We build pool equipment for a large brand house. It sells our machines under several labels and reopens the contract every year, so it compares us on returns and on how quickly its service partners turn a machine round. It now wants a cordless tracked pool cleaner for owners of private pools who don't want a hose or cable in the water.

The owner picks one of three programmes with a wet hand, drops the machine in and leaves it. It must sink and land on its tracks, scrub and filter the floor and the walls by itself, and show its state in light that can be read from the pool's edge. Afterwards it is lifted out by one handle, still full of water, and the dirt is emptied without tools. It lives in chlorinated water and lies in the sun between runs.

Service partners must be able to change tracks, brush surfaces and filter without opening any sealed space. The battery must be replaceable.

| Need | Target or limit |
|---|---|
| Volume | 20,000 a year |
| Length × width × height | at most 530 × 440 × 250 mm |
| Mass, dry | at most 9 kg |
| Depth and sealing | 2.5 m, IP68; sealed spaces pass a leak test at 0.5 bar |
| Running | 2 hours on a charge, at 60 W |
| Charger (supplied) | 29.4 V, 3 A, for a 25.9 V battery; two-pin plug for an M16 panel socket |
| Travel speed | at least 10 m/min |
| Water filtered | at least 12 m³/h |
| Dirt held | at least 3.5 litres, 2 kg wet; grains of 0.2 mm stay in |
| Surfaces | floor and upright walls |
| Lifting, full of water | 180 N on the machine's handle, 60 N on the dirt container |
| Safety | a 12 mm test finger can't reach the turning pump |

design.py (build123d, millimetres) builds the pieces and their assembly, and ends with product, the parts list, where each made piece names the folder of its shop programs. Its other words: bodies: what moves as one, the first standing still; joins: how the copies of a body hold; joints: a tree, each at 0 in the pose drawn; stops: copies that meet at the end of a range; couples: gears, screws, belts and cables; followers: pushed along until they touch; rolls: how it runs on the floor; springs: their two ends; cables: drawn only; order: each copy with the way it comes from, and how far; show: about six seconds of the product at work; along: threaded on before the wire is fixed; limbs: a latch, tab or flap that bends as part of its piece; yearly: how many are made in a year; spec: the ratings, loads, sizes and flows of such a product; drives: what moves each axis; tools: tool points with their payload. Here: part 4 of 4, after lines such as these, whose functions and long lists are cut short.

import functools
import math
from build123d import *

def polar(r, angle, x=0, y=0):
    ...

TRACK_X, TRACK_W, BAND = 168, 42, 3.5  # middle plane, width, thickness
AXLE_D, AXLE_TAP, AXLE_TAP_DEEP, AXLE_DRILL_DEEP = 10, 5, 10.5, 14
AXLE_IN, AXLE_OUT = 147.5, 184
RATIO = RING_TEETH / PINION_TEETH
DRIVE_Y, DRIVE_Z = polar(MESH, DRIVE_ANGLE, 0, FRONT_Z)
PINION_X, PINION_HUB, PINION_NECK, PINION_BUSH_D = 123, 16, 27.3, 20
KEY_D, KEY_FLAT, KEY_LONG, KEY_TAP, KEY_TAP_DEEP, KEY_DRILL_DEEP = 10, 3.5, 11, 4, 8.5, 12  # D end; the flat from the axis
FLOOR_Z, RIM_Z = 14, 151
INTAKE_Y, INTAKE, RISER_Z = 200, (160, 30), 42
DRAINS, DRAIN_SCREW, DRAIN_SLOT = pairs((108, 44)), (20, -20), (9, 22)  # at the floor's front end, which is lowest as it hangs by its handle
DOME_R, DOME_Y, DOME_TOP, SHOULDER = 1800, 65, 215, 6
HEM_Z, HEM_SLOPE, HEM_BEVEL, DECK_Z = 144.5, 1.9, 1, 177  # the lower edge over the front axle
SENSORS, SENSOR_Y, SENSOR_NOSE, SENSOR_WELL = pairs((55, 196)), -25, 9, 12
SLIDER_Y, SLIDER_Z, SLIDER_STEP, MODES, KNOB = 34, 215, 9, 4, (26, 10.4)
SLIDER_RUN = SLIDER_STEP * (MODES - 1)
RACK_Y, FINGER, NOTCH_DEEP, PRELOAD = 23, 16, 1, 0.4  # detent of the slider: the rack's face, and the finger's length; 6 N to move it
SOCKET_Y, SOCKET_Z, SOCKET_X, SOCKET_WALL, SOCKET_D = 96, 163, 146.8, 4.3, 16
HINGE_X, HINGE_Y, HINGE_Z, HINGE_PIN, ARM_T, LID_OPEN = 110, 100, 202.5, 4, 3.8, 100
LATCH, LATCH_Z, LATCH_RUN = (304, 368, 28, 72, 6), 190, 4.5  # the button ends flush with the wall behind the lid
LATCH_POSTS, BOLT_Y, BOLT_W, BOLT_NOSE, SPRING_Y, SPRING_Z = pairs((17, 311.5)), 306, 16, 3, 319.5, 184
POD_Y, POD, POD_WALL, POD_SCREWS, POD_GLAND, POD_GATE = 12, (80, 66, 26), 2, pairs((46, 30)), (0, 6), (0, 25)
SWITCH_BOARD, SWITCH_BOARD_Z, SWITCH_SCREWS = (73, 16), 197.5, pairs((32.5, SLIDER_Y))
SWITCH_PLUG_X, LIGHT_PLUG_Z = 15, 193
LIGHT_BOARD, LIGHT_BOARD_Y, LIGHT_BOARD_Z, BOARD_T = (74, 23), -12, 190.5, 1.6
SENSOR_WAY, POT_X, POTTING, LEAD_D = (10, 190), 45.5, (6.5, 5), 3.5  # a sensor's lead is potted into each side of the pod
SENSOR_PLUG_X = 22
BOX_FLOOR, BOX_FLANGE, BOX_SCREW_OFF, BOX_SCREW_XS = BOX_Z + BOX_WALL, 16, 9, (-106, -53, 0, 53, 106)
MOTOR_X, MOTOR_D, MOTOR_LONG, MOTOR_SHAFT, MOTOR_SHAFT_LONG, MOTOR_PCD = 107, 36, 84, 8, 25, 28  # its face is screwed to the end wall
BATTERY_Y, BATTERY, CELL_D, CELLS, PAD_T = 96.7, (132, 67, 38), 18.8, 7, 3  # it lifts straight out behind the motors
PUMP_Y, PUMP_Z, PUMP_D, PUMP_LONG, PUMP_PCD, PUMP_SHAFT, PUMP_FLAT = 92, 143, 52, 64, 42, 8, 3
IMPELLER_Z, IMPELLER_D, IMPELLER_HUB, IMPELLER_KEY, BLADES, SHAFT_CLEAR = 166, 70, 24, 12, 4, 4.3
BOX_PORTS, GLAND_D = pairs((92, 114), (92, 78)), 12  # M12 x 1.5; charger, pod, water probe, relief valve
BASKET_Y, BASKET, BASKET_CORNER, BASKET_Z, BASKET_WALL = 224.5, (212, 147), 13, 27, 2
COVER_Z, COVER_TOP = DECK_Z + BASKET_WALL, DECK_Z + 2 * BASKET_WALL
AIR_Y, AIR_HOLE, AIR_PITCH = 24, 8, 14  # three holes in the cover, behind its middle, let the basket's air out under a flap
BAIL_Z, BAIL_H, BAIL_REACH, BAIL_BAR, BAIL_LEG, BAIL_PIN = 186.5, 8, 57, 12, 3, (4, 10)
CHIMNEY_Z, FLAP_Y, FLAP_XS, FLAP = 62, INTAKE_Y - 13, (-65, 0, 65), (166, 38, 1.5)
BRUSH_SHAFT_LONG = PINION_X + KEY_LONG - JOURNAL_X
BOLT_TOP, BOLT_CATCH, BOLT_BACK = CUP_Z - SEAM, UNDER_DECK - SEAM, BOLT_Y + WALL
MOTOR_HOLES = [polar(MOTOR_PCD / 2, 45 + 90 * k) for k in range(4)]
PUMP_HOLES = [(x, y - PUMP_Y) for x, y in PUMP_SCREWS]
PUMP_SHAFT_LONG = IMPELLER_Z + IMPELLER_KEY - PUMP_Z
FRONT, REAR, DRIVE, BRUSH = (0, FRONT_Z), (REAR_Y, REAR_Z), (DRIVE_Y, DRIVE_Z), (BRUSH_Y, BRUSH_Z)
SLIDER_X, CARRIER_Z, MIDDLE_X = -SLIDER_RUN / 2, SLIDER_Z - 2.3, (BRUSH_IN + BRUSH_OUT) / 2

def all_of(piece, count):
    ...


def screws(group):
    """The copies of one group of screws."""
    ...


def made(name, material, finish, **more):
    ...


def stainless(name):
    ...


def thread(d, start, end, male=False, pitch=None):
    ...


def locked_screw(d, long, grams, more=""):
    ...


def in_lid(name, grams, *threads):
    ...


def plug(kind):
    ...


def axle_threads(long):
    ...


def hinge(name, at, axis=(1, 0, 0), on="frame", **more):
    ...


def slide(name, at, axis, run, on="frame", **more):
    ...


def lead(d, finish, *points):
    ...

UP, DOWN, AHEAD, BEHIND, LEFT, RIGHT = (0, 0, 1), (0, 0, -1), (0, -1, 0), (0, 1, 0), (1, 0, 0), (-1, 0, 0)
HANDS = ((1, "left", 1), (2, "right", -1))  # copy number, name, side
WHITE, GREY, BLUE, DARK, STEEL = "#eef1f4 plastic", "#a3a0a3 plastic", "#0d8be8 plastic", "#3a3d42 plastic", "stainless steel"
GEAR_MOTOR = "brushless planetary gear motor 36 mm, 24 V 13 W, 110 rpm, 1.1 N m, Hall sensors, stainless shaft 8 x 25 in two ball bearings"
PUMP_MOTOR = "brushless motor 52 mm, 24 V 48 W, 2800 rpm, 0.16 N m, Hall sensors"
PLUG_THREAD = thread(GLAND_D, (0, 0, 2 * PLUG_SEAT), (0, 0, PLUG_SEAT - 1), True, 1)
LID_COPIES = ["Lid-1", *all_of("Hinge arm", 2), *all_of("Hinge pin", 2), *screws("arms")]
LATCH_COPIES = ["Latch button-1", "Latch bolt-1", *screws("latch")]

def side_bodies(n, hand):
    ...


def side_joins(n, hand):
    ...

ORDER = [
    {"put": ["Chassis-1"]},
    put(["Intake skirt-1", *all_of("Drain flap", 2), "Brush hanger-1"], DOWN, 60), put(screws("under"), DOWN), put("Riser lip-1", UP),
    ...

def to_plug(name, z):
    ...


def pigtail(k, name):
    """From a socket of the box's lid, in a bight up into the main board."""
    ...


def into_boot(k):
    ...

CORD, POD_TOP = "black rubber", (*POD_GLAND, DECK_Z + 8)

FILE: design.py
CABLES = [  # each lies in a loop, so that it can be unplugged
    lead(4.5, "red rubber", ((-56.6, 120, BOX_FLOOR + BATTERY[2]), UP), ((-42, 124, 82), LEFT), ((24, 125, 81), LEFT), *to_plug("battery", 96)),
    lead(4.5, CORD, ((*polar(PUMP_D / 2, 145, 0, PUMP_Y), 86), (*polar(1, 145), 0)), *to_plug("pump", 102)),
    *(lead(4, CORD, ((side * 45, DRIVE_Y + MOTOR_D / 2 - 0.4, DRIVE_Z), BEHIND), ((side * 60, 92, 82), BEHIND), ((side * 47, 105, 83), (-side, 0, 0)), ((side * 35, 92, 85), AHEAD), *to_plug(f"{hand} motor", 101))
      for _, hand, side in HANDS),
    *(pigtail(k, name) for k, name in enumerate(("charger", "pod", "probe"))),
    lead(LEAD_D, CORD, ((SOCKET_X - 14, SOCKET_Y, SOCKET_Z), RIGHT), ((121, 83, 160), AHEAD), ((121, 62, 153), AHEAD), ((106.5, 47, 150), RIGHT), ((92, 62, 148), BEHIND), into_boot(0)),
    lead(5, CORD, (POD_TOP, DOWN), ((*POD_GLAND, DECK_Z - 21), DOWN), ((-12, 20, 139), (-1, 0.8, 0)), ((-60, 34, 140), (-1, 0.3, 0)), ((-92, 68, 148), BEHIND), into_boot(1)),
    *(lead(LEAD_D, CORD, ((SENSORS[n - 1][0], SENSOR_Y + 14, SENSORS[n - 1][1]), BEHIND), ((side * 58, -1, 193), BEHIND), ((side * POT_X, *SENSOR_WAY), (-side, 0, 0)), ((side * 36, *SENSOR_WAY), (-side, 0, 0)),
           ((side * SENSOR_PLUG_X, LIGHT_BOARD_Y + 8, LIGHT_PLUG_Z), AHEAD), ((side * SENSOR_PLUG_X, LIGHT_BOARD_Y, LIGHT_PLUG_Z), AHEAD)) for n, _, side in HANDS),
    lead(3.5, CORD, (POD_TOP, UP), ((0, LIGHT_BOARD_Y + 9, LIGHT_PLUG_Z), AHEAD), ((0, LIGHT_BOARD_Y, LIGHT_PLUG_Z), AHEAD)),
    lead(3.5, CORD, (POD_TOP, UP), ((SWITCH_PLUG_X, SLIDER_Y - 13, SWITCH_BOARD_Z + 2.2), BEHIND), ((SWITCH_PLUG_X, SLIDER_Y - 3, SWITCH_BOARD_Z + 2.6), BEHIND)),
    lead(2.5, CORD, ((SOCKET_X + 19, SOCKET_Y, SOCKET_Z), (0.7, 0.5, -0.5)), ((172.5, 111, 146), (-0.1, 0.4, -1)), ((163, 107, 142), (-1, -0.8, 0.4)), ((SOCKET_X + 1.3, SOCKET_Y, SOCKET_Z - 11), (-0.7, -0.5, 0.6))),  # the cap's tether
]

product = {
    "name": "Cordless tracked pool cleaner",
    "yearly": 20000,
    "pieces": {
        **made("Chassis", "ABS", GREY), **made("Intake skirt", "rubber EPDM", "grey rubber"), **made("Riser lip", "silicone", "grey rubber"), **made("Drain flap", "silicone", "grey rubber"),
        **made("Left frame", "ABS", GREY), **made("Right frame", "ABS", GREY), **made("Track", "TPU", "#aaa7aa rubber"),
        **made("Front wheel", "acetal (POM)", DARK), **made("Rear wheel", "acetal (POM)", DARK), **made("Wheel bush", "acetal (POM)", WHITE),
        **made("Drive pinion", "acetal (POM)", WHITE), **made("Pinion", "acetal (POM)", WHITE), **made("Pinion bush", "acetal (POM)", WHITE), **made("Side panel", "ASA", WHITE), **made("Hub cap", "ASA", WHITE),
        **made("Front axle", "stainless steel 316", STEEL, threads=axle_threads(AXLE_OUT - AXLE_IN)), **made("Rear axle", "stainless steel 316", STEEL, threads=axle_threads(2 * AXLE_OUT)),
        **made("Brush shaft", "stainless steel 316", STEEL, threads=[thread(KEY_TAP, (0, 0, BRUSH_SHAFT_LONG), (0, 0, BRUSH_SHAFT_LONG - KEY_TAP_DEEP))]),
        **made("Brush hanger", "acetal (POM)", DARK), **made("Brush disc", "acetal (POM)", "#0a62c9 plastic"), **made("Brush core", "ABS", GREY), **made("Brush wrap", "silicone", "#aaa7aa rubber"),
        **made("Rear cross member", "ABS", GREY),
        **made("Motor box", "PC-ABS", DARK), **made("Box lid", "PC-ABS", DARK), **made("Box gasket", "silicone", "red rubber"),
        **made("Battery clamp", "ABS", DARK), **made("Battery pad", "foam", "black foam"), **made("Impeller", "PA6-GF30", "black plastic"), **made("Pump duct", "ABS", BLUE),
        **made("Main board", "FR4", "green"), **made("Light board", "FR4", "green"), **made("Switch board", "FR4", "green"), **made("Pod", "PC", "clear"), **made("Pod lid", "PC", "clear"),
        **made("Shell", "ASA", WHITE), **made("Visor", "PC", "#08090b plastic"), **made("Left bar", "PC", "#2aa7ee plastic"), **made("Right bar", "PC", "#2aa7ee plastic"), **made("Status lens", "PC", "#1c2630 plastic"),
        **made("Top panel", "ASA", WHITE), **made("Slider", "acetal (POM)", WHITE), **made("Magnet carrier", "acetal (POM)", WHITE), **made("Handle", "ASA", WHITE), **made("Handle insert", "ASA", BLUE),
        **made("Socket cap", "rubber EPDM", "black rubber"), **made("Nose float", "foam", "white foam"), **made("Side float", "foam", "white foam"), **made("Deck float", "foam", "white foam"),
        **made("Lid", "ASA", WHITE), **made("Hinge arm", "PA6-GF30", WHITE), **made("Latch button", "acetal (POM)", BLUE), **made("Latch bolt", "acetal (POM)", WHITE), **made("Latch spring", "stainless steel 304", STEEL),
        **made("Basket", "ABS", "#d9dcdf plastic"), **made("Basket cover", "ABS", "#d9dcdf plastic"), **made("Bail", "ABS", "#d9dcdf plastic"), **made("Flap strip", "ABS", "#d9dcdf plastic"), **made("Inlet flap", "silicone", "grey rubber"),
        **made("Long mesh", "fabric", "white fabric"), **made("Short mesh", "fabric", "white fabric"),  # woven nylon of 180 micron
        "Large screw": stainless("TAPPING 3.9x13"), "Small screw": stainless("TAPPING 2.9x9.5"), "Axle screw": locked_screw(AXLE_TAP, 10, 2.8), "Shaft screw": locked_screw(KEY_TAP, 10, 1.7),
        "Motor screw": locked_screw(3, 10, 0.9, " and a captive sealing ring in its head"), "Screw seal": {"bought": "ORING 4x1", "material": "rubber EPDM"}, "Clip": stainless("DIN6799 5"),
        "Cross pin": {**stainless("coiled spring pin ISO 8750, 3 x 14, stainless"), "grams": 0.6}, "Hinge pin": {**stainless("knurled pin 4 x 12, A4, knurled in its middle"), "grams": 1.2},
        "Axle washer": {**stainless("large washer ISO 7093 M5"), "grams": 1.5}, **dict.fromkeys(("Float washer", "Panel washer"), {**stainless("large washer ISO 7093 M4"), "grams": 0.8}),
        "Bail pin": {**stainless("knurled pin 4 x 10, A4, knurled over half its length"), "grams": 1},
        "Magnet": {"bought": "neodymium disc magnet N35, 6 x 3, waterproof in a moulded polypropylene jacket, 10 x 5", "material": "PP", "finish": "black plastic", "grams": 0.9},
        "Potting": {"bought": "epoxy potting resin", "material": "resin", "finish": "black plastic", "grams": 0.2},
        "Drive seal": {"bought": "rotary shaft seal 8 x 16 x 5, type A, FKM, stainless 316 spring, packed with grease", "material": "rubber FKM", "finish": "black rubber", "grams": 1.8},
        "Pump seal": {"bought": "rotary shaft seal 8 x 22 x 7, type A, FKM, stainless 316 spring, packed with grease", "material": "rubber FKM", "finish": "black rubber", "grams": 5},
        "Gear motor": {"bought": GEAR_MOTOR, "material": "steel", "finish": "zinc steel", "grams": 380, "threads": [thread(3, (*at, 0), (*at, -8)) for at in MOTOR_HOLES]},
        "Gear motor shaft": {**stainless(GEAR_MOTOR), "grams": 17},
        "Pump motor": {"bought": PUMP_MOTOR, "material": "steel", "finish": "black paint", "grams": 540, "threads": [thread(KEY_TAP, (*at, 0), (*at, -8)) for at in PUMP_HOLES]},
        "Pump motor shaft": {**stainless(PUMP_MOTOR), "grams": 20, "threads": [thread(KEY_TAP, (0, 0, PUMP_SHAFT_LONG), (0, 0, PUMP_SHAFT_LONG - 10))]},
        "Battery": {"bought": "lithium-ion battery pack 7S2P 18650, 25.9 V 5.2 Ah, with protection board and thermistor", "material": "cells", "finish": "#2a62b8 plastic", "grams": 700},
        "Desiccant": {"bought": "silica gel bag 3 g", "material": "paper", "finish": "#c9a36b paint", "grams": 3},
        "Gland": {"bought": "nylon cable gland with dome nut, M12 x 1.5, 8 mm thread, for leads of 3.5 to 6 mm, IP68", "material": "PA6", "finish": "black plastic", "grams": 4, "threads": [thread(GLAND_D, (0, 0, 0), (0, 0, -8), True, 1.5)]},
        "Box socket": in_lid("bulkhead socket M12 x 1, A-coded, 17 pins, 30 V 1.5 A, IP68, with leads", 8, PLUG_THREAD), "Lead plug": plug("A-coded, 17 pins, 30 V 1.5 A"),
        "Power socket": in_lid("bulkhead socket M12 x 1, T-coded, 4 pins, 60 V 12 A, IP68, with leads", 8, PLUG_THREAD), "Power plug": plug("T-coded, 4 pins, 60 V 12 A"),
        "Water probe": in_lid("water contact sensor M12 x 1.5, two stainless pins, potted, IP68, with lead", 5), "Relief valve": in_lid("pressure relief valve M12 x 1.5, opens outward at 0.6 bar, IP68", 3),
        "Gland seal": {"bought": "flat sealing ring 12 x 15 x 1.2, EPDM", "material": "rubber EPDM", "finish": "black rubber", "grams": 0.1},
        "Gland nut": {"bought": "locknut M12 x 1.5, nylon", "material": "PA6", "finish": "black plastic", "grams": 1, "threads": [thread(GLAND_D, (0, 0, 0), (0, 0, 5), pitch=1.5)]},
        "Socket": {"bought": "charging socket M16, 2 pins, 30 V 5 A, IP68, with gasket and potting cup", "material": "PA6", "finish": "black plastic", "grams": 9, "threads": [thread(SOCKET_D, (0, 0, 0), (0, 0, -10), True, 1)]},
        "Socket nut": {"bought": "panel nut M16 x 1, nylon", "material": "PA6", "finish": "black plastic", "grams": 1, "threads": [thread(SOCKET_D, (0, 0, 0), (0, 0, 3), pitch=1)]},
        "Range sensor": {"bought": "underwater ultrasonic range sensor, potted, 3.3 V 15 mA, with lead", "material": "PC", "finish": "#15171a plastic", "grams": 8},
    },
    "bodies": {
        "frame": ["Chassis-1"], **side_bodies(1, "left"), **side_bodies(2, "right"),
        "impeller": ["Impeller-1", "Pump motor shaft-1", "Shaft screw-3"],
        "lid": [*LID_COPIES, "Latch spring-1"], "latch": LATCH_COPIES, "slider": ["Slider-1", "Magnet carrier-1", "Magnet-1", *screws("slider")],
        "basket": ["Basket-1", "Basket cover-1", "Drain flap-3", *screws("air"), "Inlet flap-1", "Flap strip-1", *all_of("Long mesh", 2), *all_of("Short mesh", 2), *screws("flap")], "bail": ["Bail-1", *all_of("Bail pin", 2)],
    },
    "joins": [*side_joins(1, "left"), *side_joins(2, "right"), ["Status lens-1", "Visor-1", "weld"], ["Handle insert-1", "Handle-1", "weld"], ["Pod lid-1", "Pod-1", "weld"],
              ["Socket cap-1", "Socket-1", "press"], ["Riser lip-1", "Chassis-1", "press"], ["Potting-3", "Socket-1", "glue"], ["Magnet-1", "Magnet carrier-1", "press"],
              ["Basket cover-1", "Basket-1", "snap"], ["Desiccant-1", "Motor box-1", "glue"], ["Battery pad-1", "Battery clamp-1", "glue"]],
    "joints": [
        *(hinge(f"{hand} {name}", (side * x, *axis)) for _, hand, side in HANDS for name, x, axis in (("wheel", TRACK_X, FRONT), ("idler", TRACK_X, REAR), ("drive", PINION_X, DRIVE), ("brush", MIDDLE_X, BRUSH))),
        hinge("impeller", (0, PUMP_Y, IMPELLER_Z), UP),
        hinge("lid", (0, HINGE_Y, HINGE_Z), range=[0, LID_OPEN], after={"latch": LATCH_RUN}, holds_by="hand"),
        slide("latch", (0, BOLT_Y, LATCH_Z), BEHIND, LATCH_RUN, on="lid"),
        slide("slider", (SLIDER_X, SLIDER_Y, SLIDER_Z), LEFT, SLIDER_RUN, holds_by=["Magnet carrier-1", "Top panel-1"]),
        slide("basket", (0, BASKET_Y, BASKET_Z), UP, 190, comes_out=True, after={"lid": LID_OPEN}, holds_by="hand"),
        hinge("bail", (0, BASKET_Y, BAIL_Z), on="basket", range=[0, 180], after={"lid": LID_OPEN}, holds_by="hand"),
    ],
    "stops": [{"joint": "lid", "at": 0, "between": ["Lid-1", "Shell-1"]}, {"joint": "lid", "at": LID_OPEN, "between": ["Hinge arm-1", "Top panel-1"]},
              *({"joint": "latch", "at": at, "between": ["Latch button-1", "Lid-1"]} for at in (0, LATCH_RUN)),
              *({"joint": "slider", "at": at, "between": ["Slider-1", "Top panel-1"]} for at in (0, SLIDER_RUN)), {"joint": "basket", "at": 0, "between": ["Basket-1", "Shell-1"]},
              *({"joint": "bail", "at": at, "between": ["Bail-1", "Basket cover-1"]} for at in (0, 180))],
    "couples": [couple for n, hand, _ in HANDS for couple in (
        {"follows": f"{hand} drive", "drive": f"{hand} wheel", "ratio": RATIO, "between": [f"Drive pinion-{n}", f"Front wheel-{n}"]},
        {"follows": f"{hand} brush", "drive": f"{hand} wheel", "ratio": RATIO, "between": [f"Pinion-{n}", f"Front wheel-{n}"]},
        {"follows": f"{hand} idler", "drive": f"{hand} wheel", "between": [f"Rear wheel-{n}", f"Front wheel-{n}"], "belt": f"Track-{n}"})],
    "drives": [*({"joint": f"{hand} wheel", "by": [f"Gear motor-{n}", f"Gear motor shaft-{n}"], "rated": 4, "peak": 5.5, "speed": 165} for n, hand, _ in HANDS),  # 12 m a minute; the peak is the bridge's current limit
               {"joint": "impeller", "by": ["Pump motor-1", "Pump motor shaft-1"], "rated": 0.16, "peak": 0.3, "speed": 16800}],
    "tools": [{"on": "Basket-1", "at": [0, BASKET_Y, BASKET_Z + 50], "payload_kg": 2}],  # a basket of wet leaves and sand
    "rolls": {"along": list(AHEAD), "wheels": [[f"{hand} wheel", f"Front wheel-{n}"] for n, hand, _ in HANDS]},
    "limbs": [{"name": "detent", "of": "Magnet carrier-1", "box": [[0.5, -13, -3.5], [FINGER + 3, -7, 0]], "at": [SLIDER_X + 0.5, RACK_Y + 1.6, CARRIER_Z - 1.5], "axis": list(UP), "range": [0, 5]},
              {"name": "inlet flap", "of": "Inlet flap-1", "box": [[-FLAP[0], 5.5, -1], [FLAP[0], FLAP[1], 3]], "at": [0, FLAP_Y + 5.5, CHIMNEY_Z + FLAP[2] / 2], "axis": [1, 0, 0], "range": [0, 50]},
              {"name": "air flap", "of": "Drain flap-3", "box": [[-30, -14, -2], [30, 20, 1]], "at": [0, BASKET_Y + AIR_Y - 14, COVER_TOP + 0.6], "axis": [1, 0, 0], "range": [0, 20]},
              *({"name": f"{hand} drain", "of": f"Drain flap-{n}", "box": [[-30, -14, -2], [30, 20, 1]], "at": [DRAINS[n - 1][0], DRAINS[n - 1][1] - 14, FLOOR_Z - 0.6], "axis": [-1, 0, 0], "range": [0, 20]} for n, hand, _ in HANDS)],
    "followers": [{"joint": "detent", "between": ["detent", "Top panel-1"], "toward": -1}],
    "springs": [{"copy": "Latch spring-1", "from": ["lid", [0, SPRING_Y, SPRING_Z]], "to": ["latch", [0, BOLT_BACK, SPRING_Z]]}],
    # Rails, all from the main board:
    #   VM   25.9 V (29.4 charged), 7 A fuse, from the battery pack by the red lead; 2.4 A in use, 6.5 A at most
    #   CHG  29.4 V 3 A, from the socket by its own lead and plug, through a 5 A fuse, a switch and a diode to the pack. A bleed resistor keeps the idle pins dead.
    #        The charger wakes the controller and locks out all three bridges; the switch closes only while the pack's thermistor reads 5 to 45 C
    #   VIN  from VM or from the charger, through a diode each: it feeds the rails below, so a pack that has cut itself off still charges
    #   +5V  step-down converter, 0.3 A: Hall sensors of the motors, lights.  +3V3  regulator, 0.15 A: controller, gyro, range sensors, water probe
    #   STANDBY  3.3 V regulator, always on, 0.03 mA: the slider's three Hall switches
    # Track motors (0.7 A) and pump motor (2 A): a DRV8316 bridge each (8 A peak), limited to 1 A and 4.3 A by a divider; 8-core leads carry phases and Hall sensors.
    # The motors start only while the water probe is wet (2-core lead).
    # Slider, status light and range sensors (a serial port each, 4-core leads into the pod): one 15-core lead from the pod.
    # The converter runs only while a Hall switch sees the magnet or the charger is in, so "off", a lost magnet and a broken lead all stop the drives.
    "cables": CABLES,
    "order": ORDER,
    "show": [{"move": {"slider": SLIDER_STEP}, "seconds": 0.5}, {"move": {"roll": 300, "impeller": 2880}, "seconds": 2.5, "steady": True},
             {"move": {"latch": LATCH_RUN}, "seconds": 0.3}, {"move": {"lid": LID_OPEN}, "seconds": 1}, {"move": {"bail": 90}, "seconds": 0.4}, {"move": {"basket": 170}, "seconds": 1.2}],
    "spec": {"size": [395, 475, None], "grams": 9000, "volts": 25.9, "watts": 60, "ip": 68, "run_hours": 2,
             "flows": [{"of": "water", "bar": 0.06, "in": [0, INTAKE_Y, FLOOR_Z + 5], "out": [0, PUMP_Y + 25, DOME_TOP + 4], "open": {"inlet flap": 50}}],
             "loads": [{"on": "Handle-1", "newtons": 180, "way": list(BEHIND)}, {"on": "Bail-1", "newtons": 60, "way": list(BEHIND)},  # each lifted out full of water
                       {"in": "Motor box-1", "bar": 0.5}]},  # the box's leak test
}
